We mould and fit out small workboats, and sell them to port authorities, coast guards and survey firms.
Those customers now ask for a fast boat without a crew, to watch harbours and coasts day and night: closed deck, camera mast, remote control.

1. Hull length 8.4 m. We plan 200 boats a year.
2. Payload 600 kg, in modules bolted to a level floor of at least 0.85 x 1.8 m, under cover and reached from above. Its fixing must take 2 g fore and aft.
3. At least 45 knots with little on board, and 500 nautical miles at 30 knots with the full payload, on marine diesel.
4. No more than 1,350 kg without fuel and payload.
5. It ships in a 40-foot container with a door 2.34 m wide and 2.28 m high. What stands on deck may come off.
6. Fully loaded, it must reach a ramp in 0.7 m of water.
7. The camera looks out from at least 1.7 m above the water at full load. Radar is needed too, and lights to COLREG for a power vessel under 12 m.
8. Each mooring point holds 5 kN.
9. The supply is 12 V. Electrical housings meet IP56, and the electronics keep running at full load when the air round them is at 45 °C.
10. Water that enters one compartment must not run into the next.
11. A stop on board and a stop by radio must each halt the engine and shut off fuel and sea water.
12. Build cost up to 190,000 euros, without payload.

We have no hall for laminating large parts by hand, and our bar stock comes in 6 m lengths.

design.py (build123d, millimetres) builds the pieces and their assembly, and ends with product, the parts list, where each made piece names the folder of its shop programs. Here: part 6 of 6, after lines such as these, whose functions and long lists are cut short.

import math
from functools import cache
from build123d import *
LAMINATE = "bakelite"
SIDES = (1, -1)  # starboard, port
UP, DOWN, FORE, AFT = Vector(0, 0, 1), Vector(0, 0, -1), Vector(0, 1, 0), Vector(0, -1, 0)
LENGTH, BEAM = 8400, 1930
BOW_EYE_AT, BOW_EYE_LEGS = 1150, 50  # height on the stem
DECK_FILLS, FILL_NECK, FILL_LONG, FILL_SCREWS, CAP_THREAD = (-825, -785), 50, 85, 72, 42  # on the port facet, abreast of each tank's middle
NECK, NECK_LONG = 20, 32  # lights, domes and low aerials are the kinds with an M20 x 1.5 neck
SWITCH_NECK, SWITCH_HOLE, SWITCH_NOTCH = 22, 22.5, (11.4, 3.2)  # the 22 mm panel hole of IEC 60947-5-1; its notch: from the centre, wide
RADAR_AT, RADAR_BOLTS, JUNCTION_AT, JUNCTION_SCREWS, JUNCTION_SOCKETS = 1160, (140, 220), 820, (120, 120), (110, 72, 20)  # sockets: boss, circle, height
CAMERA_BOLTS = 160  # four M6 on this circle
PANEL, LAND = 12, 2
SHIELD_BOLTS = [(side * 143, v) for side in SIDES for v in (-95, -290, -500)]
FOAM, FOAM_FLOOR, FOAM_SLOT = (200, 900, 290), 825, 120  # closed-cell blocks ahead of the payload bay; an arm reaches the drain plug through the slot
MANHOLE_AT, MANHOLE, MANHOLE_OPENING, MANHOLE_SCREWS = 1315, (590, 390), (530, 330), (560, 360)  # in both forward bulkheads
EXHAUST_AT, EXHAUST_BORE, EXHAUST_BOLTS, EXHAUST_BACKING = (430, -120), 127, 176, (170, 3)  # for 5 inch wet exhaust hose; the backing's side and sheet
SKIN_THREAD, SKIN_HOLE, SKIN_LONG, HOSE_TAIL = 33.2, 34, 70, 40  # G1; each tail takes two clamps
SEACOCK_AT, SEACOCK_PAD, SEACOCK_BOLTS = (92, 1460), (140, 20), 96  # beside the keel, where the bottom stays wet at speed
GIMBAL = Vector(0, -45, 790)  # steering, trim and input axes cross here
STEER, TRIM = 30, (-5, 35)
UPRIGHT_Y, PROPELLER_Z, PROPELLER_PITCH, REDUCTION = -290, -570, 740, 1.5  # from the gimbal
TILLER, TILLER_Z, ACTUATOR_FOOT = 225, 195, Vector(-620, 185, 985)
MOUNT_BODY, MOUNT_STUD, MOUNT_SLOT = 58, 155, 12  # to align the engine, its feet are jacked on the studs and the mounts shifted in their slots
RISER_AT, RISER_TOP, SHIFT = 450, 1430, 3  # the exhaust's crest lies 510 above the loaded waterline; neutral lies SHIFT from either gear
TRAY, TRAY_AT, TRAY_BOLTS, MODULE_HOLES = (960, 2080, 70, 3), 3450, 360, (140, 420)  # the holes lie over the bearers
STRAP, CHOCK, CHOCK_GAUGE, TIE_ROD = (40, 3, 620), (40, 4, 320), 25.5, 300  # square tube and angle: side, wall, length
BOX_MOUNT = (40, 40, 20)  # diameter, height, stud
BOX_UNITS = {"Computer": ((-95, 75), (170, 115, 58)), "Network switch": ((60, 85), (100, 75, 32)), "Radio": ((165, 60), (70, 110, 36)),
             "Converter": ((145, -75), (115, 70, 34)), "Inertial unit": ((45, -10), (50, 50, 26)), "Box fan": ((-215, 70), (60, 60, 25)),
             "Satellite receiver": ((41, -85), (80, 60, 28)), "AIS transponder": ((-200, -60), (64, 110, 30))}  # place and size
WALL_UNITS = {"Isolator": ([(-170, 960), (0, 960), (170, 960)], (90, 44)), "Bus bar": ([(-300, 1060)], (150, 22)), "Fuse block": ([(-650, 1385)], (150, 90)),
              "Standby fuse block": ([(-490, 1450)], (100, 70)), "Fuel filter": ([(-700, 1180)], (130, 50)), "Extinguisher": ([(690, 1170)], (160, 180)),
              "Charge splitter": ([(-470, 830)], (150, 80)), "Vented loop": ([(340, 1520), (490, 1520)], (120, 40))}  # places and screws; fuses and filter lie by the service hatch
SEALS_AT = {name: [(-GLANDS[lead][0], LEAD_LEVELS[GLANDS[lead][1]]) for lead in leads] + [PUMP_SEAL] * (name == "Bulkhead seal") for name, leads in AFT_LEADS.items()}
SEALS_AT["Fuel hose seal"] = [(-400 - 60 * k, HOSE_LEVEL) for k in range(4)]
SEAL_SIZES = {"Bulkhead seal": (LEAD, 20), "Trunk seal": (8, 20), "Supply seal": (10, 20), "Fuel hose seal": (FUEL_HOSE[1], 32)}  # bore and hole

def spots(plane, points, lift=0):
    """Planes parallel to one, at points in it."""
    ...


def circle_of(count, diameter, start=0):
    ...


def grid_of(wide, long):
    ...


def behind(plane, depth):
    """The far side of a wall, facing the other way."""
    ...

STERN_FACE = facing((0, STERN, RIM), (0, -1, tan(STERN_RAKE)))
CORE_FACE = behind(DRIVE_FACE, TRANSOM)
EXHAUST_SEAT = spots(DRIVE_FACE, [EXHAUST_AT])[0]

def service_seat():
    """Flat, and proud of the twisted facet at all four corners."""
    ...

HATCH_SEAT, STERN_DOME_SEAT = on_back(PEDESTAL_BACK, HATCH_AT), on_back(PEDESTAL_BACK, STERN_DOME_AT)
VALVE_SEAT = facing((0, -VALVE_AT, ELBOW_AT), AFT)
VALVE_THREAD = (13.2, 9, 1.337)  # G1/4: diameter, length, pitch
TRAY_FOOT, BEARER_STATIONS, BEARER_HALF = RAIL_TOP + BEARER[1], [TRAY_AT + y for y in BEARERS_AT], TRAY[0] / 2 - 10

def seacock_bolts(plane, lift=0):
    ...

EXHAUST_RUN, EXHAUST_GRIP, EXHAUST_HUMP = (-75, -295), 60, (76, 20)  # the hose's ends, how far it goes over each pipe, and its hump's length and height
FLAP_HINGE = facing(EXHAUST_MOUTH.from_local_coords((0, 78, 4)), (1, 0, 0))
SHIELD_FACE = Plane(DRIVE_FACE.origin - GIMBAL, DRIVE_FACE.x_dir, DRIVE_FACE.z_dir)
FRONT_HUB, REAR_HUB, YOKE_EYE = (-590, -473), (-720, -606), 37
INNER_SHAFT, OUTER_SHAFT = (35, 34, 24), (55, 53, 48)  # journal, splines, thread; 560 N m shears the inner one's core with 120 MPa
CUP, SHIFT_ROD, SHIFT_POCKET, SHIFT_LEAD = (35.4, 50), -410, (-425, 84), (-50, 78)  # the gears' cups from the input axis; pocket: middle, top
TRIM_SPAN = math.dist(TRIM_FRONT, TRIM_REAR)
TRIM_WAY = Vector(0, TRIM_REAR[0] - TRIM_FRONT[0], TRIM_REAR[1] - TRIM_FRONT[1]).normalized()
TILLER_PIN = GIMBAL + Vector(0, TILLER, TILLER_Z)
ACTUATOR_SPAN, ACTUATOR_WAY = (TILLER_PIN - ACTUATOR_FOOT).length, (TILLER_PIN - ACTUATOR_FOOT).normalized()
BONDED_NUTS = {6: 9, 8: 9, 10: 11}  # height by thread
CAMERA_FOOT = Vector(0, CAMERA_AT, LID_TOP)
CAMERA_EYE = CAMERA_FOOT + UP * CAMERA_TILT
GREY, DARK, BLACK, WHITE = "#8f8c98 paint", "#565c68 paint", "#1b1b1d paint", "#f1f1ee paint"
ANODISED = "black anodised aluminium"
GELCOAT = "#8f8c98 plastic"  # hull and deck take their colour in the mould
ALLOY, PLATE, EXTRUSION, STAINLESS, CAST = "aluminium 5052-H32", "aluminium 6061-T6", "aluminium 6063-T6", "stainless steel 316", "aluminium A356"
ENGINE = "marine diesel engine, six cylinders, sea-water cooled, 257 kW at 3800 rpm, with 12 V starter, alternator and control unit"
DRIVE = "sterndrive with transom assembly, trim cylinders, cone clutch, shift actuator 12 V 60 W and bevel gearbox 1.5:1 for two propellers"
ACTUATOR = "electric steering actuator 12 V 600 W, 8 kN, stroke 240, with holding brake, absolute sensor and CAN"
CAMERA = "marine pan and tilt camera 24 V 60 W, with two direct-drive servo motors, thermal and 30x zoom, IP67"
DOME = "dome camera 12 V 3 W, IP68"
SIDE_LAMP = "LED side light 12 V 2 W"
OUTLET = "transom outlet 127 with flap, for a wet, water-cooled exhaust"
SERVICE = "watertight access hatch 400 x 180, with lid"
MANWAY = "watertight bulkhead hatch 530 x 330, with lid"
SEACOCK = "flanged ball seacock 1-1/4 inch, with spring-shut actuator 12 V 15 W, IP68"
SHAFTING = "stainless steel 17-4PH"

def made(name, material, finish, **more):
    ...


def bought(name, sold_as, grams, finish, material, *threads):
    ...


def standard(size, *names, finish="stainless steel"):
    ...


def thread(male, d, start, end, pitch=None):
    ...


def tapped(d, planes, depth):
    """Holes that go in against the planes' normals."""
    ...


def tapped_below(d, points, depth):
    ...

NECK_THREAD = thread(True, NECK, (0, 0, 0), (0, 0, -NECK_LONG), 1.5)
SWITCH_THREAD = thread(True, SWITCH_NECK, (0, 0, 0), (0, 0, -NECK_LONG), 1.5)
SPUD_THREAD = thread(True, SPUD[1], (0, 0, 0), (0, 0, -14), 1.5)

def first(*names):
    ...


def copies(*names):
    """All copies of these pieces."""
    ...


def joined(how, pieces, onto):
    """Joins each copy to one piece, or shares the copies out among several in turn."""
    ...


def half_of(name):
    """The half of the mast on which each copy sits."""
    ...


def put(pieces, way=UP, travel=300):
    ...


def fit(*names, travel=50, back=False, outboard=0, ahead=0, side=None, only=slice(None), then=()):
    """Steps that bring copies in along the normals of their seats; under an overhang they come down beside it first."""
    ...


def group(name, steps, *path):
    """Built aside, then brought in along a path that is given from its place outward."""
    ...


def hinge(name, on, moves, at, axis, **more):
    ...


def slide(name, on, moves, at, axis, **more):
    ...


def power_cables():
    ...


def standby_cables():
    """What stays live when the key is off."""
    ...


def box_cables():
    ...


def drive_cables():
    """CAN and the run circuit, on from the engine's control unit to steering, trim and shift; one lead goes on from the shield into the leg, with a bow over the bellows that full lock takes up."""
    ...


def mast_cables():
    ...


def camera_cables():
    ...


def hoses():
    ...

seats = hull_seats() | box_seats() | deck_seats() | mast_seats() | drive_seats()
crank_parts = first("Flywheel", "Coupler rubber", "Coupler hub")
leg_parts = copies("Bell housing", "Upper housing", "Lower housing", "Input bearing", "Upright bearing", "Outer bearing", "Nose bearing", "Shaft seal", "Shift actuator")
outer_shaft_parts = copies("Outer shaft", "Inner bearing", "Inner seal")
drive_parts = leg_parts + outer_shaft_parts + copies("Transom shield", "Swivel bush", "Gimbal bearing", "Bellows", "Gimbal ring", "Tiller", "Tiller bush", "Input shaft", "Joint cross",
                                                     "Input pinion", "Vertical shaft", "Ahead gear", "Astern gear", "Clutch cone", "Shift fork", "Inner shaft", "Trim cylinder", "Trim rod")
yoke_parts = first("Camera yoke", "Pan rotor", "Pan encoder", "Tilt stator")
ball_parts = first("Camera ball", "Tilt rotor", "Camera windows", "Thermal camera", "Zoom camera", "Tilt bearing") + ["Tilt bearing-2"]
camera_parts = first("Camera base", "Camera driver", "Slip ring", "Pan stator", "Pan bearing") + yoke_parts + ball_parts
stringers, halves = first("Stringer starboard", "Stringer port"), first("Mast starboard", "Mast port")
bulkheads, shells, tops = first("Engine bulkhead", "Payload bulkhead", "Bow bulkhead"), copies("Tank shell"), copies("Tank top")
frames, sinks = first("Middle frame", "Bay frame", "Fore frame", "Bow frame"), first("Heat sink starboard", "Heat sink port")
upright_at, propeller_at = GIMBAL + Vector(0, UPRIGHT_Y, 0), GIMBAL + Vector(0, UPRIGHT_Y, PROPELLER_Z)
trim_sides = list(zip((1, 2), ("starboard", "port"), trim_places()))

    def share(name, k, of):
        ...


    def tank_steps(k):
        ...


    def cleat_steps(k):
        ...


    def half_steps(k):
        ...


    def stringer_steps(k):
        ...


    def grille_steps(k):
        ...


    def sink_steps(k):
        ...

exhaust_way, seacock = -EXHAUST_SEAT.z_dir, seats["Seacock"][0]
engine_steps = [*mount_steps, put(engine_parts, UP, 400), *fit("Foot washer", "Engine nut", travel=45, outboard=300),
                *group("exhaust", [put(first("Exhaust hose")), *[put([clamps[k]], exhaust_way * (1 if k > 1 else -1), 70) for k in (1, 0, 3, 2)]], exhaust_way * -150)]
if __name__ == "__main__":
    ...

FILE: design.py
    seacock_steps = [put(first("Seacock block")), put(first("Seacock", "Seacock actuator"), seacock.z_dir, 50),
                     *[{"put": [copy], "path": [list(seat.z_dir * 30), list((seat.origin - seacock.offset(10).origin) * 2)]} for copy, seat in zip(copies("Seacock bolt"), seats["Seacock bolt"])]]
    box_steps = [put(first("Electronics box")), *fit("Standoff", back=True), *sink_steps(0), *sink_steps(1),
                 *fit("Box mount", back=True), *fit("Box post", *BOX_UNITS, "Control board", travel=150),
                 *fit("Unit washer", "Unit screw, thread lock", "Cable gland", "Box breather"), *fit("Board screw", travel=150), *fit("Gland nut", travel=16),
                 *group("lid", [put(first("Box lid")), put(first("Box gasket"), AFT, 40)], FORE * 50), *fit("Box washer", "Box screw, thread lock")]
    eye_steps = lambda only: fit("Lifting eye", "Eye washer", "Eye nut", only=only)
    deck_steps = [put(first("Deck")), *eye_steps(slice(8, None)), *fit("Latch bush", back=True, travel=12, then=[DOWN * 100]), *[step for k in range(4) for step in cleat_steps(k)],
                  *fit("Cleat backing", "Cleat screw", "Gutter spout", "Antenna nut"), *fit("Deck fill", "Fill screw", "Fill nut", "Filler cap", "Vent fitting", "Vent nut", travel=120),
                  put(first("Service hatch", "Service lid"), service_seat().z_dir, 50), *fit("Service screw"), put(first("Engine cover seal", "Payload cover seal"))]
    lid_steps = [put(first("Head lid")), put(first("Top plate")), *fit("Wing screw", "Staff light", "Head antenna", "Whip aerial", "Top nut"), put(camera_parts), *fit("Camera screw")]
    mast_steps = [*half_steps(0), *half_steps(1), *fit("Dome camera", "Camera dome", travel=40, side=0),
                  *fit("Mast nut", travel=40, only=slice(-2, -1), then=[HATCH_SEAT.origin - STERN_DOME_SEAT.origin, HATCH_SEAT.z_dir * 300]),  # through the inspection opening
                  *fit("Mast nut", travel=40, only=slice(-1, None)),
                  *fit("Head window", "Inspection plate", "Hatch screw", "Radar", "Radar bolt"),
                  *grille_steps(0), *grille_steps(1),
                  *group("fairing", [put(first("Fairing")), *fit("Side light", "Side lens", "Top puck", "Light nut")], FORE * 1000 + UP * 800), *fit("Fairing screw"),
                  *group("head", lid_steps, UP * 100), *fit("Lid screw")]
    cover_steps = [put(first("Engine cover")), *eye_steps(slice(4)), *fit("Blower", "Blower bolt", "Blower nut", "Junction box", "Junction screw"), *fit("Spray hood", travel=100),
                   *group("extract hood", [put(first("Extract hood")), *[put([end], way, 50) for end, way in zip(copies("Extract end"), (FORE, AFT))]], UP * 250), *fit("Hood bolt", "Hood nut"),
                   *group("mast", mast_steps, UP * 300), *fit("Mast washer", "Mast bolt"), *fit("Louvre", "Louvre screw", travel=150)]
    foam = copies("Buoyancy block")
    late_foam = [{"put": [copy], "path": [[-seat.origin.X, 0, 0], [0, 0, MANHOLE_AT - FOAM[2] / 2 - seat.origin.Z], list(AFT * 1500), list(UP * 700)]}
                 for copy, seat in zip(foam[6:], seats["Buoyancy block"][6:])]

    def manhole_steps(k):
        return [{"put": [f"Bulkhead hatch-{k + 1}", f"Bulkhead lid-{k + 1}"], "path": [list(AFT * 500), list(UP * 700)]},
                *fit("Bulkhead hatch screw", only=share("Bulkhead hatch screw", k, 2), travel=500, then=[UP * 700])]

    product = {
        "name": "Uncrewed surface vessel, 8.4 m",
        "yearly": 200,
        "balances": True,  # it floats; ashore it lies in a cradle
        # Screws in tapped holes are set with thread lock, and all that passes hull, deck or mast is bedded in sealant; neither is drawn
        "pieces": {
            **made("Hull", LAMINATE, GELCOAT), **made("Deck", LAMINATE, GELCOAT),
            **{k: v for name in ("Engine cover", "Payload cover", "Mast starboard", "Mast port", "Fairing", "Stringer starboard", "Stringer port")
               for k, v in made(name, LAMINATE, GREY).items()},
            **{k: v for name in ("Transom core", "Transom knee", "Engine bulkhead", "Payload bulkhead", "Bow bulkhead", "Middle frame", "Post doubler", "Bay frame", "Fore frame", "Bow frame", "Thrust panel")
               for k, v in made(name, "plywood", "light grey paint").items()},
            **{k: v for name in ("Tank shell", "Tank end", "Tank baffle", "Tank top", "Tank lug", "Rail bracket", "Payload tray", "Pump bridge", "Pump bracket", "Battery tray",
                                 "Spray hood", "Extract hood", "Extract end") for k, v in made(name, ALLOY, "aluminium").items()},
            **made("Electronics box", ALLOY, ANODISED), **made("Box lid", ALLOY, ANODISED), **made("Heat sink starboard", EXTRUSION, ANODISED), **made("Heat sink port", EXTRUSION, ANODISED),
            **{k: v for name in ("Bed bar", "Payload rail", "Tray bearer", "Battery strap", "Battery chock", "Filler neck", "Tank spud", "Box post", "Cleat backing", "Inner plate", "Steering bracket")
               for k, v in made(name, PLATE, "aluminium").items()},
            **{k: v for name in ("Cleat bar", "Cleat cup", "Latch bush", "Exhaust backing") for k, v in made(name, STAINLESS, "stainless steel").items()},
            **made("Stern panel", "phenolic laminate", "#45424d paint"), **made("Aft band", EXTRUSION, DARK), **made("Fore band", EXTRUSION, DARK), **made("Bow fender", "rubber EPDM", "#565c68 rubber"),
            **made("Cleat plate", STAINLESS, "#2c2e35 paint"), **made("Latch washer", PLATE, GREY), **made("Gutter spout", "rubber EPDM", "black rubber"),
            **made("Head lid", PLATE, GREY), **made("Top plate", PLATE, BLACK), **made("Head window", "acrylic", "#0d0d10 plastic"), **made("Entry plate", ALLOY, BLACK),
            **made("Grille starboard", ALLOY, BLACK), **made("Grille port", ALLOY, BLACK), **made("Slot plate", ALLOY, GREY), **made("Limber tube", "PVC", "grey plastic"),
            **made("Tank pad", "rubber NBR", "black rubber"), **made("Battery pad", "foam", "black rubber"), **made("Box gasket", "foam", "black rubber"),
            **made("Control board", "FR4", "green"),

            **bought("Engine", ENGINE, 265000, "#d9dadb paint", "cast iron"), **bought("Rocker cover", ENGINE, 9000, BLACK, CAST),
            **bought("Turbocharger", ENGINE, 46000, "#77797c paint", "cast iron"), **bought("Heat exchanger", ENGINE, 22000, "#d9dadb paint", CAST),
            **bought("Charge cooler", ENGINE, 18000, "#d9dadb paint", CAST), **bought("Alternator", ENGINE, 8000, "aluminium", CAST), **bought("Starter", ENGINE, 6000, BLACK, "steel"),
            **bought("Flywheel", ENGINE, 52000, "steel", "alloy steel 42CrMo4"), **bought("Coupler rubber", ENGINE, 800, "black rubber", "rubber NR"), **bought("Coupler hub", ENGINE, 2200, "steel", "steel C45"),
            **bought("Engine control unit", ENGINE, 2000, "aluminium", CAST),
            **bought("Engine mount", "adjustable flexible marine engine mount, stud M16, slots at 140", 1900, "zinc steel", "steel", thread(True, 16, (0, 0, MOUNT_BODY), (0, 0, MOUNT_STUD))),

            **bought("Transom shield", DRIVE, 17000, BLACK, CAST, *tapped(12, [behind(p, 0) for p in spots(SHIELD_FACE, SHIELD_BOLTS)], 30)),
            **bought("Swivel bush", DRIVE, 90, "bronze", "phosphor bronze"), **bought("Tiller bush", DRIVE, 20, "bronze", "phosphor bronze"),
            **bought("Gimbal bearing", DRIVE, 380, "steel", "bearing steel 100Cr6"),
            **bought("Bellows", DRIVE, 450, "black rubber", "rubber CR"), **bought("Gimbal ring", DRIVE, 7000, BLACK, CAST), **bought("Tiller", DRIVE, 1700, BLACK, "alloy steel 42CrMo4"),
            **bought("Bell housing", DRIVE, 3500, BLACK, CAST), **bought("Upper housing", DRIVE, 26000, BLACK, CAST), **bought("Lower housing", DRIVE, 24000, BLACK, CAST),
            **{k: v for name, grams in (("Input shaft", 2900), ("Joint cross", 550), ("Input pinion", 3700), ("Vertical shaft", 4400), ("Ahead gear", 1000), ("Astern gear", 1000), ("Clutch cone", 900))
               for k, v in bought(name, DRIVE, grams, "steel", "case-hardening steel 16MnCr5").items()},
            **bought("Shift actuator", DRIVE, 900, BLACK, CAST), **bought("Shift fork", DRIVE, 250, "bronze", "phosphor bronze"),
            **bought("Inner shaft", DRIVE, 4400, "stainless steel", SHAFTING, thread(True, INNER_SHAFT[2], (0, REAR_HUB[0], PROPELLER_Z), (0, REAR_HUB[0] - 28, PROPELLER_Z), 1.5)),
            **bought("Outer shaft", DRIVE, 3700, "stainless steel", SHAFTING, thread(True, OUTER_SHAFT[2], (0, FRONT_HUB[0], PROPELLER_Z), (0, REAR_HUB[1] + 1, PROPELLER_Z), 1.5)),
            **{k: v for name, grams in (("Input bearing", 330), ("Upright bearing", 230), ("Outer bearing", 520), ("Inner bearing", 45), ("Nose bearing", 150))
               for k, v in bought(name, DRIVE, grams, "steel", "bearing steel 100Cr6").items()},
            **bought("Shaft seal", DRIVE, 25, "black rubber", "rubber NBR"), **bought("Inner seal", DRIVE, 3, "black rubber", "rubber NBR"),
            **bought("Trim cylinder", DRIVE, 1400, BLACK, CAST), **bought("Trim rod", DRIVE, 1200, "chrome", STAINLESS),
            **bought("Front propeller", "front propeller, four blades, 390 x 740, left hand", 7000, "stainless steel", STAINLESS),
            **bought("Rear propeller", "rear propeller, three blades, 356 x 740, right hand", 5500, "stainless steel", STAINLESS),
            **bought("Front propeller nut", "propeller lock nut M48 x 1.5", 270, "stainless steel", STAINLESS, thread(False, OUTER_SHAFT[2], (0, 0, 0), (0, 0, 14), 1.5)),
            **bought("Rear propeller nut", "propeller lock nut M24 x 1.5 with cone", 900, "stainless steel", STAINLESS, thread(False, INNER_SHAFT[2], (0, 0, 0), (0, 0, 32), 1.5)),
            **bought("Steering actuator", ACTUATOR, 7500, BLACK, CAST), **bought("Steering rod", ACTUATOR, 2100, "stainless steel", STAINLESS),
            **bought("Trim pump", "trim pump 12 V 600 W with check and relief valves", 5500, BLACK, CAST),
            **bought("Pivot screw", "stainless pivot bolt 16 x 40 with M12 end", 108, "stainless steel", STAINLESS, thread(True, 12, (0, 0, -40), (0, 0, -58))),

            **bought("Camera base", CAMERA, 2400, WHITE, CAST, *tapped_below(6, circle_of(4, CAMERA_BOLTS, 45), 15)),

            **bought("Camera yoke", CAMERA, 2500, WHITE, CAST), **bought("Camera ball", CAMERA, 1600, WHITE, CAST), **bought("Camera windows", CAMERA, 40, "#15171c plastic", "glass"),
            **bought("Thermal camera", CAMERA, 550, BLACK, CAST), **bought("Zoom camera", CAMERA, 300, BLACK, CAST), **bought("Camera driver", CAMERA, 120, "green plastic", "FR4"),
            **{k: v for name, grams, finish in (("Pan stator", 230, "copper"), ("Pan rotor", 95, "steel"), ("Pan bearing", 150, "steel"), ("Pan encoder", 60, "steel"), ("Slip ring", 90, "steel"),
                                                ("Tilt stator", 65, "copper"), ("Tilt rotor", 60, "steel"), ("Tilt bearing", 26, "steel"))
               for k, v in bought(name, CAMERA, grams, finish, "steel").items()},

            **bought("Dome camera", DOME, 190, "stainless steel", STAINLESS, NECK_THREAD), **bought("Camera dome", DOME, 25, "#101014 plastic", "PC"),
            **bought("Horn", "flush horn 12 V 40 W", 260, "black plastic", "ASA", NECK_THREAD),
            **bought("Cable entry", "aerial feed-through, capped", 70, "black plastic", "PA6", NECK_THREAD),
            **bought("Side light", SIDE_LAMP, 85, "#8f8c98 plastic", "PC", NECK_THREAD), **bought("Side lens", SIDE_LAMP, 25, "#3c3d44 plastic", "PC"),
            **bought("Staff light", "LED all-round white light on a 630 staff, stud mount, 12 V 2 W", 350, "#c9cbd0 paint", EXTRUSION, NECK_THREAD),
            **bought("Head antenna", "satellite navigation antenna, stud mount", 180, "white plastic", "ASA", NECK_THREAD),
            **bought("Bow antenna", "heading antenna, flange mount", 240, "black plastic", "ASA"),
            **bought("Top puck", "data link antenna, stud mount", 70, "#8f8c98 plastic", "ASA", NECK_THREAD), **bought("Whip aerial", "VHF whip aerial", 160, BLACK, STAINLESS, NECK_THREAD),
            **bought("Stop button", "emergency stop button 22 mm, IP67, contact 12 V 10 A", 70, "red plastic", "PA6", SWITCH_THREAD),
            **bought("Key switch", "key switch 22 mm, 12 V 10 A, IP67", 80, "stainless steel", STAINLESS, SWITCH_THREAD),
            **{k: v for name, sold_as, grams, d, pitch, high in (("Switch nut", "lock nut M22 x 1.5", 15, SWITCH_NECK, 1.5, 6), ("Skin nut", "back nut G1", 45, SKIN_THREAD, 2.309, 10))
               for k, v in bought(name, sold_as, grams, "stainless steel", STAINLESS, thread(False, d, (0, 0, 0), (0, 0, high), pitch)).items()},
            **bought("Inspection plate", "screw-in deck plate, 6 inch", 320, "#a9b6c6 plastic", "ASA"),
            **bought("Bulkhead hatch", MANWAY, 900, "white plastic", "ASA"), **bought("Bulkhead lid", MANWAY, 1200, "white plastic", "ASA"),
            **bought("Drain plug", "flanged drain with screw plug, for a 25 hole", 25, "white plastic", "PA6"),
            **bought("Breather", "flanged membrane breather, IP68, 35 l/min at 12 mbar, for a 60 hole", 65, "black plastic", "PA6"),
            **bought("Service hatch", SERVICE, 550, "#8f8c98 plastic", "ASA"), **bought("Service lid", SERVICE, 500, "#8f8c98 plastic", "ASA"),
            **bought("Lifting eye", "folding pad eye with stud M10", 110, "stainless steel", STAINLESS, thread(True, 10, (0, 0, 0), (0, 0, -24))),
            **bought("Bow eye", "bow eye M12, legs at 50", 230, "stainless steel", STAINLESS, *(thread(True, 12, (0, side * BOW_EYE_LEGS / 2, 0), (0, side * BOW_EYE_LEGS / 2, -34)) for side in SIDES)),
            **bought("Radar", "solid-state radar dome 12 V 20 W", 4800, "white plastic", "ASA", *tapped_below(8, grid_of(*RADAR_BOLTS), 22)),
            **bought("Junction box", "junction box IP67 with sockets, fuses and Ethernet switch 12 V 5 W", 1100, "grey paint", CAST, *tapped_below(6, grid_of(*JUNCTION_SCREWS), 18)),
            **bought("Blower", "engine room extractor fan 12 V 50 W, 145 mm, ignition protected", 900, "black plastic", "PA6-GF30"),
            **bought("Louvre", "round louvre with a 145 spigot, 124 long", 290, "#8f8c98 plastic", "ASA"),
            **bought("Engine cover seal", "closed-cell sponge tape 16 x 10, self-adhesive", 150, "black rubber", "foam"), **bought("Payload cover seal", "closed-cell sponge tape 16 x 10, self-adhesive, long", 200, "black rubber", "foam"),

            **bought("Buoyancy block", "closed-cell buoyancy block 900 x 290 x 200", 1700, "#e3cf8f plastic", "foam"),
            **bought("Battery", "AGM battery 12 V 100 Ah, group 31", 31000, "#2a2b2e plastic", "PP"), **bought("Isolator", "latching battery contactor 12 V 300 A with main fuse", 520, "black plastic", "PA6-GF30"),
            **bought("Fuse block", "fuse block 12 V 200 A with negative bus, six ways", 620, "black plastic", "PC"),
            **bought("Standby fuse block", "fuse block 12 V 100 A with negative bus and alarm output, six ways", 260, "black plastic", "PC"),
            **bought("Charge splitter", "charge splitter 12 V 200 A, three outputs", 1400, BLACK, EXTRUSION),
            **bought("Bus bar", "negative bus bar 12 V 300 A, six studs", 380, "brass", "brass C360"), **bought("Payload socket", "payload socket, 12 V 100 A and Ethernet, IP67", 160, "black plastic", "PA6"),
            **{k: v for name, sold_as, grams in (("Computer", "fanless vehicle computer 12 V 45 W", 1500), ("Network switch", "Ethernet switch 12 V 5 W", 300), ("Radio", "data radio with remote stop 12 V 20 W", 380),
                                                 ("Converter", "converter 12 V to 24 V 75 W", 450), ("Inertial unit", "inertial unit with compass 12 V 2 W", 90),
                                                 ("Satellite receiver", "two-antenna GNSS receiver 12 V 3 W", 160), ("AIS transponder", "class B AIS transponder 12 V 10 W", 240),
                                                 ("Box fan", "radial fan 12 V 3 W, 60 x 60 x 25", 90))
               for k, v in bought(name, sold_as, grams, BLACK, CAST, *tapped_below(4, grid_of(*(size - 16 for size in BOX_UNITS[name][1][:2])), 10)).items()},
            **bought("Box mount", "rubber mount 40 x 40, M8 stud and M8 socket", 100, "black rubber", "rubber NR",
                     thread(True, 8, (0, 0, 0), (0, 0, BOX_MOUNT[2])), thread(False, 8, (0, 0, -BOX_MOUNT[1]), (0, 0, 10 - BOX_MOUNT[1]))),
            **bought("Cable gland", "cable gland M20 x 1.5, IP68", 14, "black plastic", "PA6", thread(True, NECK, (0, 0, 0), (0, 0, -14), 1.5)),
            **bought("Box breather", "membrane breather plug M20 x 1.5, IP68, 1 l/min at 12 mbar", 8, "black plastic", "PA6", thread(True, NECK, (0, 0, 0), (0, 0, -14), 1.5)),
            **{k: v for name, (bore, hole) in SEAL_SIZES.items()
               for k, v in bought(name, f"watertight grommet {bore} for a {hole} hole in {PANEL}", hole // 2, "black rubber", "rubber NBR").items()},

            **bought("Deck fill", "deck fill for 38 diesel hose", 420, "stainless steel", STAINLESS, thread(False, CAP_THREAD, (0, 0, 1), (0, 0, -18), 2)),
            **bought("Filler cap", "flush filler cap M42 x 2", 150, "stainless steel", STAINLESS, thread(True, CAP_THREAD, (0, 0, 1), (0, 0, -14), 2)),
            **bought("Fuel pickup", "fuel pick-up, M16 x 1.5, with elbow and G1/4 nipple", 190, "stainless steel", STAINLESS, SPUD_THREAD,
                     thread(True, VALVE_THREAD[0], VALVE_SEAT.origin, VALVE_SEAT.offset(VALVE_THREAD[1]).origin, VALVE_THREAD[2])),
            **bought("Fuel valve", "solenoid valve for diesel, normally closed, 12 V 10 W, G1/4, with tail for 10 hose", 380, "stainless steel", STAINLESS,
                     thread(False, VALVE_THREAD[0], (0, 0, 0), (0, 0, VALVE_THREAD[1] + 2), VALVE_THREAD[2])),
            **bought("Fuel return", "fuel return elbow, M16 x 1.5, for 10 hose", 110, "stainless steel", STAINLESS, SPUD_THREAD),
            **bought("Vent elbow", "vent elbow, M16 x 1.5, for 16 hose", 130, "stainless steel", STAINLESS, SPUD_THREAD), **bought("Fuel sender", "fuel level sender 12 V, M16 x 1.5", 170, "stainless steel", STAINLESS, SPUD_THREAD),
            **bought("Fuel filter", "diesel filter and water separator", 2300, WHITE, CAST), **bought("Extinguisher", "automatic clean-agent extinguisher, 4 kg, with pressure switch", 7600, "red paint", "steel"),
            **bought("Bilge pump", "automatic bilge pump 12 V 50 W", 650, "#2f62b0 plastic", "ABS"), **bought("Vented loop", "vented loop for 25 hose", 160, "white plastic", "PP"),
            **bought("Bay pump", "automatic diaphragm bilge pump 12 V 50 W with strainer, for 25 hose", 1900, "black plastic", "PP"), **bought("Suction foot", "bilge suction foot for 25 hose", 90, "black plastic", "PP"),
            **bought("Skin fitting", "long skin fitting G1 with tail for 25 hose", 380, "stainless steel", STAINLESS, thread(True, SKIN_THREAD, (0, 0, 0), (0, 0, -SKIN_LONG), 2.309)),
            **bought("Vent fitting", "tank vent head M20 x 1.5 with float valve, flame screen and tail for 16 hose", 420, "stainless steel", STAINLESS, thread(True, NECK, (0, 0, 0), (0, 0, -SKIN_LONG), 1.5)),
            **bought("Sea inlet", "scoop inlet 1-1/4 inch for fast craft", 750, "bronze", "phosphor bronze", thread(True, 42, (0, 0, 0), (0, 0, -70), 2.309)),
            **bought("Seacock block", "glass-epoxy backing block with three M8 inserts", 520, "#a9b08a plastic", "FR4", *tapped(8, seacock_bolts(Plane.XY, SEACOCK_PAD[1]), SEACOCK_PAD[1] - 3)),
            **bought("Seacock", SEACOCK, 2600, "bronze", "phosphor bronze", thread(False, 42, (0, 0, 0), (0, 0, 60), 2.309)), **bought("Seacock actuator", SEACOCK, 800, "black plastic", "PA6-GF30"),
            **bought("Strainer", "sea water strainer with wall bracket, for 32 hose", 1400, "black plastic", "PA6-GF30"),
            **bought("Exhaust outlet", OUTLET, 1300, "stainless steel", STAINLESS), **bought("Exhaust flap", OUTLET, 200, "stainless steel", STAINLESS),
            **bought("Hose clamp", "worm-drive hose clamp 130-150", 55, "stainless steel", STAINLESS),
            **bought("Exhaust hose", "wet exhaust hump hose, bore 127, 220 long", 780, "black rubber", "rubber EPDM"), **bought("Anode", "transom anode", 900, "zinc", "zinc"),
            **{k: v for name, d in (("Lid nut", 6), ("Fairing nut", 6), ("Antenna nut", 6), ("Foot nut", 8), ("Tray nut", 10))
               for k, v in bought(name, f"bonding nut M{d} on a 26 plate", 11, "stainless steel", STAINLESS, thread(False, d, (0, 0, 0), (0, 0, BONDED_NUTS[d]))).items()},
            **{k: v for name, size, grams in (("Arm washer", "M12, 37 x 3", 22), ("Bow eye washer", "M12, 37 x 3", 22), ("Eye washer", "M10, 30 x 2.5", 12), ("Thrust washer", "M10, 30 x 2.5", 12))
               for k, v in bought(name, f"large washer ISO7093 {size}, stainless", grams, "stainless steel", STAINLESS).items()},

            **standard("ISO10642 M10x25", "Latch screw"), **standard("ISO10642 M12x35", "Steering screw"), **standard(f"ROD M12x{TIE_ROD}", "Tie rod"),
            **standard("ISO7380 M4x16", "Unit screw, thread lock"), **standard("ISO7380 M6x16", "Wing screw", "Antenna screw"), **standard("ISO7380 M6x20", "Camera screw", "Fairing screw", "Fill screw"),
            **standard("ISO7380 M6x25", "Lid screw", "Junction screw"), **standard("ISO7380 M8x16", "Box screw, thread lock"), **standard("ISO7380 M8x20", "Radar bolt", "Mount screw"),
            **standard("ISO7380 M8x30", "Cleat screw"), **standard("ISO7045 M3x6", "Board screw"), **standard("STANDOFF M3x8", "Standoff"), **standard("ISO2338 4x8", "Sink pin"),
            **standard("ISO4017 M6x25", "Hood bolt", "Blower bolt"), **standard("ISO4017 M8x25", "Seacock bolt", "Strainer bolt"), **standard("ISO4017 M8x35", "Mast bolt"), **standard("ISO4017 M10x35", "Bracket bolt"),
            **standard("ISO4017 M6x65", "Anode bolt"), **standard("ISO4017 M6x70", "Exhaust bolt"), **standard("ISO4017 M10x40", "Thrust bolt"), **standard("ISO4017 M10x50", "Post bolt"),
            **standard("ISO4017 M10x20", "Tray bolt"), **standard("ISO4017 M10x25", "Rail bolt", "Bearer bolt"), **standard("ISO4017 M12x25", "Bridge bolt"),
            **standard("ISO4017 M12x30", "Tank bolt", "Battery bolt"), **standard("ISO4017 M12x35", "Mount bolt"), **standard("ISO4017 M12x90", "Shield bolt", "Arm bolt"),
            **standard("ISO7040 M6", "Hood nut", "Blower nut", "Fill nut", "Anode nut", "Exhaust nut"), **standard("ISO7040 M10", "Bracket nut", "Rail nut", "Bearer nut", "Eye nut", "Thrust nut"),
            **standard("ISO7040 M12", "Pivot nut", "Arm nut", "Strap nut", "Bow eye nut"), **standard("ISO7040 M16", "Engine nut"), **standard("ISO4032 M16", "Jack nut"),
            **standard("ISO4035 M12", "Tie rod nut"), **standard("ISO4035 M20x1.5", "Mast nut", "Top nut", "Light nut", "Gland nut", "Vent nut"),
            **standard("ISO7089 M6", "Anode washer"), **standard("ISO7089 M8", "Mast washer"), **standard("ISO7089 M10", "Bracket washer"),
            **standard("ISO7089 M12", "Shield washer", "Plate washer", "Mount washer", "Strap washer"), **standard("ISO7089 M16", "Jack washer", "Foot washer"),
            **standard("NYLON M4", "Unit washer", finish="white plastic"), **standard("NYLON M8", "Box washer", finish="white plastic"),
            **standard("TAPPING 4.8x13", "Hatch screw", "Bulkhead hatch screw", "Service screw", "Louvre screw", "Socket screw", "Pump screw", "Bay screw", "Drain screw", "Breather screw", "Wall screw"),
            **standard("TAPPING 4.8x32", "Trim pump screw", "Pump bracket screw")},

        "bodies": {
            "hull": first("Hull"), "crank": crank_parts + first("Input shaft"), "cross": first("Joint cross"), "gimbal": first("Gimbal ring", "Tiller", "Tiller bush"), "leg": leg_parts,
            "pinion": first("Input pinion"), "upright": first("Vertical shaft"), "ahead gear": first("Ahead gear"), "astern gear": first("Astern gear"),
            "cone": first("Clutch cone"), "fork": first("Shift fork"), "flap": first("Exhaust flap"),
            "front propeller": outer_shaft_parts + first("Front propeller", "Front propeller nut"), "rear propeller": first("Inner shaft", "Rear propeller", "Rear propeller nut"),
            **{f"{side} {part}": [f"Trim {part}-{k}"] for k, side, _ in trim_sides for part in ("cylinder", "rod")},
            "actuator": first("Steering actuator"), "steering rod": ["Steering rod-1", "Pivot screw-2", "Pivot nut-2"], "yoke": yoke_parts, "ball": ball_parts},

        "joins": [
            # The gaps round bulkheads, frames, thrust panel and transom core are filled with adhesive, and tabbed on both sides to hull, stringers and deck;
            # the joint of hull, deck and stern panel is laminated over inside. Fillets and tabbing aren't drawn
            *joined("glue", [*stringers, *bulkheads, *frames, *first("Transom core", "Deck")], "Hull-1"), *joined("glue", copies("Bed bar"), stringers),
            *joined("glue", foam[:6], "Bow bulkhead-1"), *joined("glue", foam[6:], foam[2:4]), *[["Thrust panel-1", onto, "glue"] for onto in first("Hull", "Payload bulkhead")],
            *joined("glue", copies("Aft band", "Fore band", "Bow fender", "Stern panel", "Engine cover seal", "Payload cover seal", "Gutter spout"), "Deck-1"),
            *joined("glue", stringers + copies("Transom knee"), "Transom core-1"), *joined("glue", copies("Transom knee"), stringers), *joined("glue", copies("Limber tube"), stringers),
            *joined("glue", copies("Stern panel", "Seacock block"), "Hull-1"), *joined("glue", copies("Latch bush", "Antenna nut"), "Deck-1"),
            *joined("glue", copies("Post doubler"), "Middle frame-1"), *joined("glue", copies("Post doubler"), stringers),
            *joined("glue", copies("Tank pad"), stringers * 2), *joined("glue", copies("Tray nut"), copies("Tray bearer")),
            *joined("weld", copies("Cleat cup"), copies("Cleat plate")), *joined("weld", copies("Cleat bar"), copies("Cleat plate")),
            *joined("weld", copies("Tank end"), shells), *joined("weld", copies("Tank baffle"), shells), *joined("weld", tops, shells),
            # The baffles are plug-welded through the top; the filled holes aren't drawn
            *joined("weld", copies("Tank baffle"), tops),
            *joined("weld", copies("Tank lug"), copies("Tank end")), *joined("weld", copies("Filler neck"), tops), *joined("weld", copies("Tank spud"), tops),
            [*halves, "glue"], *joined("glue", first("Grille starboard", "Grille port"), halves), *[[half, "Head window-1", "glue"] for half in halves],
            *joined("glue", copies("Slot plate"), first("Grille starboard", "Grille port")), *joined("weld", copies("Extract end"), "Extract hood-1"),
            *[join for name in ("Lid nut", "Fairing nut", "Foot nut") for join in joined("glue", copies(name), half_of(name))],
            *joined("press", copies("Standoff"), "Electronics box-1"), ["Box gasket-1", "Box lid-1", "glue"], ["Battery pad-1", "Battery strap-1", "glue"],
            *joined("glue", sinks, "Electronics box-1"), *joined("press", copies("Sink pin"), sinks[::-1]),
            *joined("clamp", copies("Hose clamp"), "Exhaust hose-1"), *joined("press", first("Exhaust outlet", "Turbocharger"), "Exhaust hose-1")],

        "joints": [
            hinge("engine", "hull", "crank", GIMBAL, AFT),
            hinge("steer", "hull", "gimbal", GIMBAL, UP, range=[-STEER, STEER]),
            hinge("trim", "gimbal", "leg", GIMBAL, (-1, 0, 0), range=list(TRIM)),
            hinge("cross", "crank", "cross", GIMBAL, (1, 0, 0)),
            hinge("pinion", "leg", "pinion", GIMBAL, AFT),
            hinge("upright", "leg", "upright", upright_at, DOWN),
            hinge("ahead gear", "leg", "ahead gear", upright_at, DOWN),
            hinge("astern gear", "leg", "astern gear", upright_at, DOWN),
            slide("shift", "leg", "fork", GIMBAL + Vector(0, SHIFT_ROD, 0), UP, range=[0, 2 * SHIFT]),  # ahead, neutral half way, astern
            slide("cone", "upright", "cone", upright_at, UP),
            hinge("flap", "hull", "flap", EXHAUST_SEAT.from_local_coords(FLAP_HINGE.origin), (-1, 0, 0), range=[0, 80], holds_by="load"),
            hinge("front propeller", "leg", "front propeller", propeller_at, AFT),
            hinge("rear propeller", "leg", "rear propeller", propeller_at, AFT),
            *[hinge(f"{side} cylinder", "gimbal", f"{side} cylinder", place.origin, (1, 0, 0)) for _, side, place in trim_sides],
            *[slide(f"{side} rod", f"{side} cylinder", f"{side} rod", place.origin, TRIM_WAY) for _, side, place in trim_sides],
            hinge("actuator", "hull", "actuator", ACTUATOR_FOOT, UP),
            slide("steering rod", "actuator", "steering rod", ACTUATOR_FOOT, ACTUATOR_WAY),
            hinge("pan", "hull", "yoke", CAMERA_FOOT, UP),
            hinge("tilt", "yoke", "ball", CAMERA_EYE, (1, 0, 0), range=[-90, 90])],
        "stops": [{"joint": "shift", "at": at, "between": first("Clutch cone", gear)} for at, gear in ((0, "Ahead gear"), (2 * SHIFT, "Astern gear"))],
        "loops": [
            {"between": ["cross", "pinion"], "at": list(GIMBAL + UP * YOKE_EYE), "axis": list(UP)},
            {"between": ["steering rod", "gimbal"], "at": list(TILLER_PIN), "axis": list(UP)},
            *[{"between": [f"{side} rod", "leg"], "at": list(place.offset(TRIM_SPAN).origin), "axis": [1, 0, 0]} for _, side, place in trim_sides]],
        "couples": [  # the clutch stands in ahead
            {"follows": "ahead gear", "drive": "pinion", "ratio": 1, "between": first("Ahead gear", "Input pinion"), "unit": True},
            {"follows": "upright", "drive": "ahead gear", "ratio": 1, "between": first("Vertical shaft", "Ahead gear"), "unit": True},
            {"follows": "cone", "drive": "shift", "ratio": 1, "between": first("Clutch cone", "Shift fork"), "unit": True},
            {"follows": "astern gear", "drive": "pinion", "ratio": -1, "between": first("Astern gear", "Input pinion"), "unit": True},
            {"follows": "front propeller", "drive": "upright", "ratio": 1 / REDUCTION, "between": first("Outer shaft", "Vertical shaft"), "unit": True},
            {"follows": "rear propeller", "drive": "upright", "ratio": -1 / REDUCTION, "between": first("Inner shaft", "Vertical shaft"), "unit": True}],
        "bends": [["Bellows-1", "Bell housing-1"]],  # it is clamped to shield and bell housing, and follows the leg
        "drives": [
            {"joint": "engine", "by": first("Engine", "Flywheel"), "rated": 650, "peak": 750, "speed": 3800 * 6},
            {"joint": "steer", "by": first("Steering actuator", "Steering rod"), "rated": 1500, "peak": 1800, "speed": 15, "brake": True},
            {"joint": "trim", "by": first("Trim cylinder", "Trim rod"), "rated": 4000, "peak": 5000, "speed": 4, "brake": True},
            {"joint": "shift", "by": first("Shift actuator", "Shift fork"), "rated": 400, "peak": 600, "speed": 20},
            {"joint": "pan", "by": first("Pan stator", "Pan rotor"), "rated": 1.2, "peak": 3.5, "speed": 60},
            {"joint": "tilt", "by": first("Tilt stator", "Tilt rotor"), "rated": 0.3, "peak": 0.9, "speed": 60}],
        "tools": [{"on": "Payload tray-1", "at": [0, TRAY_AT, TRAY_FOOT + TRAY[3]], "payload_kg": 600}],
        "carries": [{"on": first("Payload tray"), "newtons": 5900}],
        # Supply: three 12 V 100 Ah batteries, each behind a fused contactor, with a common negative bus. The charge splitter shares the
        # alternator's 150 A among them, through their main fuses. The key switch on the mast latches the three contactors.
        #   Start, 300 A: starter and engine control unit.
        #   House, 200 A, through the fuse block: steering actuator 60 A, trim pump 60 A, shift actuator 10 A, control board 30 A, converter and mast 15 A.
        #   Payload, 100 A: the socket in the payload bay.
        #   Standby, always live, from the house battery's main fuse ahead of its contactor, through the standby fuse block:
        #   three bilge pumps 7.5 A each, key switch and coils 5 A. A running pump is reported to the computer.
        # The control board has a fuse for each branch: computer, switch and fan 7.5 A; radio, satellite receiver and AIS 7.5 A; lights and horns 15 A;
        # blower 7.5 A; run circuit 5 A; stop loop 0.5 A. Stop button, radio stop, the extinguisher's pressure switch and the board's watchdog lie in series
        # with the coil of the stop relay, whose contact feeds blower and run circuit. When it drops, engine and blower stop, steering and trim are disabled,
        # and both fuel valves and the seacock shut. The air inlet and the louvre lie on top, so the heavy agent stays in the engine room.
        # Engine, steering, trim and shift have their own drivers and sensors, on CAN. Five trunks plug into the junction box in the mast:
        # key, control (stop loop, lights, horns, blower), data (cameras, radar), aerials (data link, satellite, VHF), and supply (12 V, and 24 V 3 A for the camera).
        # The camera's driver board runs both of its motors and reads the encoder; the slip ring passes tilt motor and video.
        # Both tanks feed the filter and take the engine's return; while the valves are open, the full feed lines keep them level.
        # With the bow up the fore tank empties first: the board then shuts its valve, on the sender's signal, before its pick-up draws air.
        "cables": power_cables() + standby_cables() + box_cables() + drive_cables() + mast_cables() + camera_cables() + hoses(),
        "order": [
            put(first("Hull")), {"put": first("Transom core"), "path": [list(CORE_FACE.z_dir * 150), list(UP * 1000)]},
            *stringer_steps(0), *stringer_steps(1), put(copies("Transom knee"), CORE_FACE.z_dir + UP * 2, 800),
            put(bulkheads + frames, UP, 1000), *fit("Bow eye", "Bow eye washer", "Bow eye nut", "Drain plug", "Drain screw", "Suction foot"), *fit("Bay screw", only=slice(4, None)),
            put(copies("Post doubler"), UP, 800), put(copies("Tank pad")), *tank_steps(0), *tank_steps(1), *fit("Tank bolt", "Bay pump"), *fit("Bay screw", only=slice(4)),
            put(copies("Rail bracket"), UP, 800), *fit("Bracket bolt", travel=45, outboard=130), *fit("Post bolt", travel=55, outboard=130), *fit("Bracket washer", "Bracket nut", travel=40),
            put(foam[:6], UP, 800), *manhole_steps(1),
            put(copies("Payload rail"), UP, 700), *fit("Rail bolt", "Rail nut", travel=30, outboard=130),
            put(first("Thrust panel"), UP, 700), *fit("Thrust washer", "Thrust bolt"), *fit("Thrust nut", travel=25, outboard=130, ahead=-450),
            *fit(*SEALS_AT, "Payload socket", "Socket screw", "Breather", "Breather screw"),
            put(copies("Tray bearer"), UP, 600), *fit("Bearer bolt", travel=30, outboard=230), *fit("Bearer nut", "Tray nut", travel=20, ahead=60),
            *fit("Skin fitting", travel=120), *fit("Skin nut", "Anode", travel=110), *fit("Anode bolt", "Anode washer", "Anode nut", travel=70),
            *fit("Trim pump", "Trim pump screw", "Exhaust backing"),
            *fit("Pump bracket", travel=1000), *fit("Pump bracket screw"), *fit("Bilge pump", only=slice(1)), *fit("Pump screw", only=slice(4)),
            *group("steering mount", [put(first("Inner plate")), put(first("Steering bracket"), CORE_FACE.z_dir, 60), *fit("Steering screw")], CORE_FACE.z_dir * 100, UP * 1000),
            *fit("Arm washer", "Arm bolt", travel=100), *fit("Plate washer", "Arm nut", travel=30, ahead=150),
            put(drive_parts, AFT, 600), *fit("Shield washer"), *fit("Shield bolt", travel=100),
            put(first("Front propeller"), AFT), *fit("Front propeller nut", travel=200), put(first("Rear propeller"), AFT), *fit("Rear propeller nut"),
            {"put": first("Steering actuator", "Steering rod"), "path": [list(FORE * 150), list(UP * 600)]}, *fit("Pivot screw", travel=70), *fit("Pivot nut", travel=25, ahead=100),
            *group("engine", engine_steps, FORE * 100, UP * 1200), *fit("Mount washer", "Mount bolt", travel=40, outboard=250),
            put(first("Exhaust outlet", "Exhaust flap"), -exhaust_way, 200), *fit("Exhaust bolt", travel=80),
            *[{"put": [copy], "path": [list(seat.z_dir * 20), [seat.origin.X - EXHAUST_AT[0], 0, 0], list(UP * 900)]} for copy, seat in zip(copies("Exhaust nut"), seats["Exhaust nut"])],
            *group("seacock", seacock_steps, seacock.z_dir * 30, FORE * 90, UP * 1000), *fit("Sea inlet", travel=80),
            *fit("Seacock block", only=slice(1, None)), *fit("Strainer"), *fit("Strainer bolt", travel=250, then=[UP * 900]),
            put(first("Pump bridge"), UP, 1000), *fit("Bridge bolt"), *fit("Bilge pump", only=slice(1, None)), *fit("Pump screw", only=slice(4, None)),
            *fit(*WALL_UNITS, "Wall screw"), put(first("Battery tray"), UP, 100), *fit("Battery chock", "Battery bolt", "Tie rod"), *fit("Tie rod nut", travel=290),
            *[put([battery]) for battery in copies("Battery")],
            *group("strap", [put(first("Battery strap")), put(first("Battery pad"), DOWN)], UP * 100, AFT * 100, UP * 600), *fit("Strap washer", "Strap nut"),
            *group("box", box_steps, FORE * 100, UP * 600), *fit("Mount screw"),
            *group("deck", deck_steps, UP * 600), put(first("Stern panel"), STERN_FACE.z_dir),
            *late_foam, *manhole_steps(0),  # once the joint is laminated over, forward through both hatches
            *[put([f"Aft band-{k + 1}", f"Fore band-{k + 1}"], (side, 0, 0)) for k, side in enumerate(SIDES)], put(first("Bow fender"), FORE),
            *fit("Bow antenna", "Antenna screw"), put(first("Payload tray"), UP, 700), *fit("Tray bolt", travel=130),
            *group("engine cover", cover_steps, UP * 400), *group("payload cover", [put(first("Payload cover")), *eye_steps(slice(4, 8))], UP * 300), *fit("Latch washer", "Latch screw")],

        "show": [{"move": dict(zip(("engine", "shift", "flap", "steer", "trim", "pan", "tilt"), pose)), "seconds": seconds, "steady": True}
                 for *pose, seconds in ((0, 2 * SHIFT, 0, 0, 30, -70, 15, 1), (0, 0, 0, 0, 0, 70, -10, 1), (360, 0, 45, 0, 0, 90, 0, 0.8), (900, 0, 60, -18, 0, 160, 60, 1.1),
                                        (1620, 0, 70, 18, 0, 270, -40, 1.5), (2160, 0, 70, 0, 0, 360, 0, 1.1))],

        # The IP number is that of the electric housings; the hull breathes through the mast, and its pumps clear what comes in
        "spec": {"size": [None, BEAM, None], "grams": 1350000, "volts": 12, "ip": 56,
                 "loads": [{"on": "Cleat bar-1", "newtons": 5000, "way": list(FORE), "at": list(seats["Cleat bar"][0].origin)},
                           {"on": "Steering bracket-1", "newtons": 8000, "way": list(ACTUATOR_WAY), "at": list(ACTUATOR_FOOT)}],
                 "flows": [{"of": "sea water", "bar": 0.3, "in": list(EXHAUST_SEAT.offset(EXHAUST_RUN[1] + 10).origin), "out": list(EXHAUST_SEAT.offset(10).origin), "bore": 110}]}}
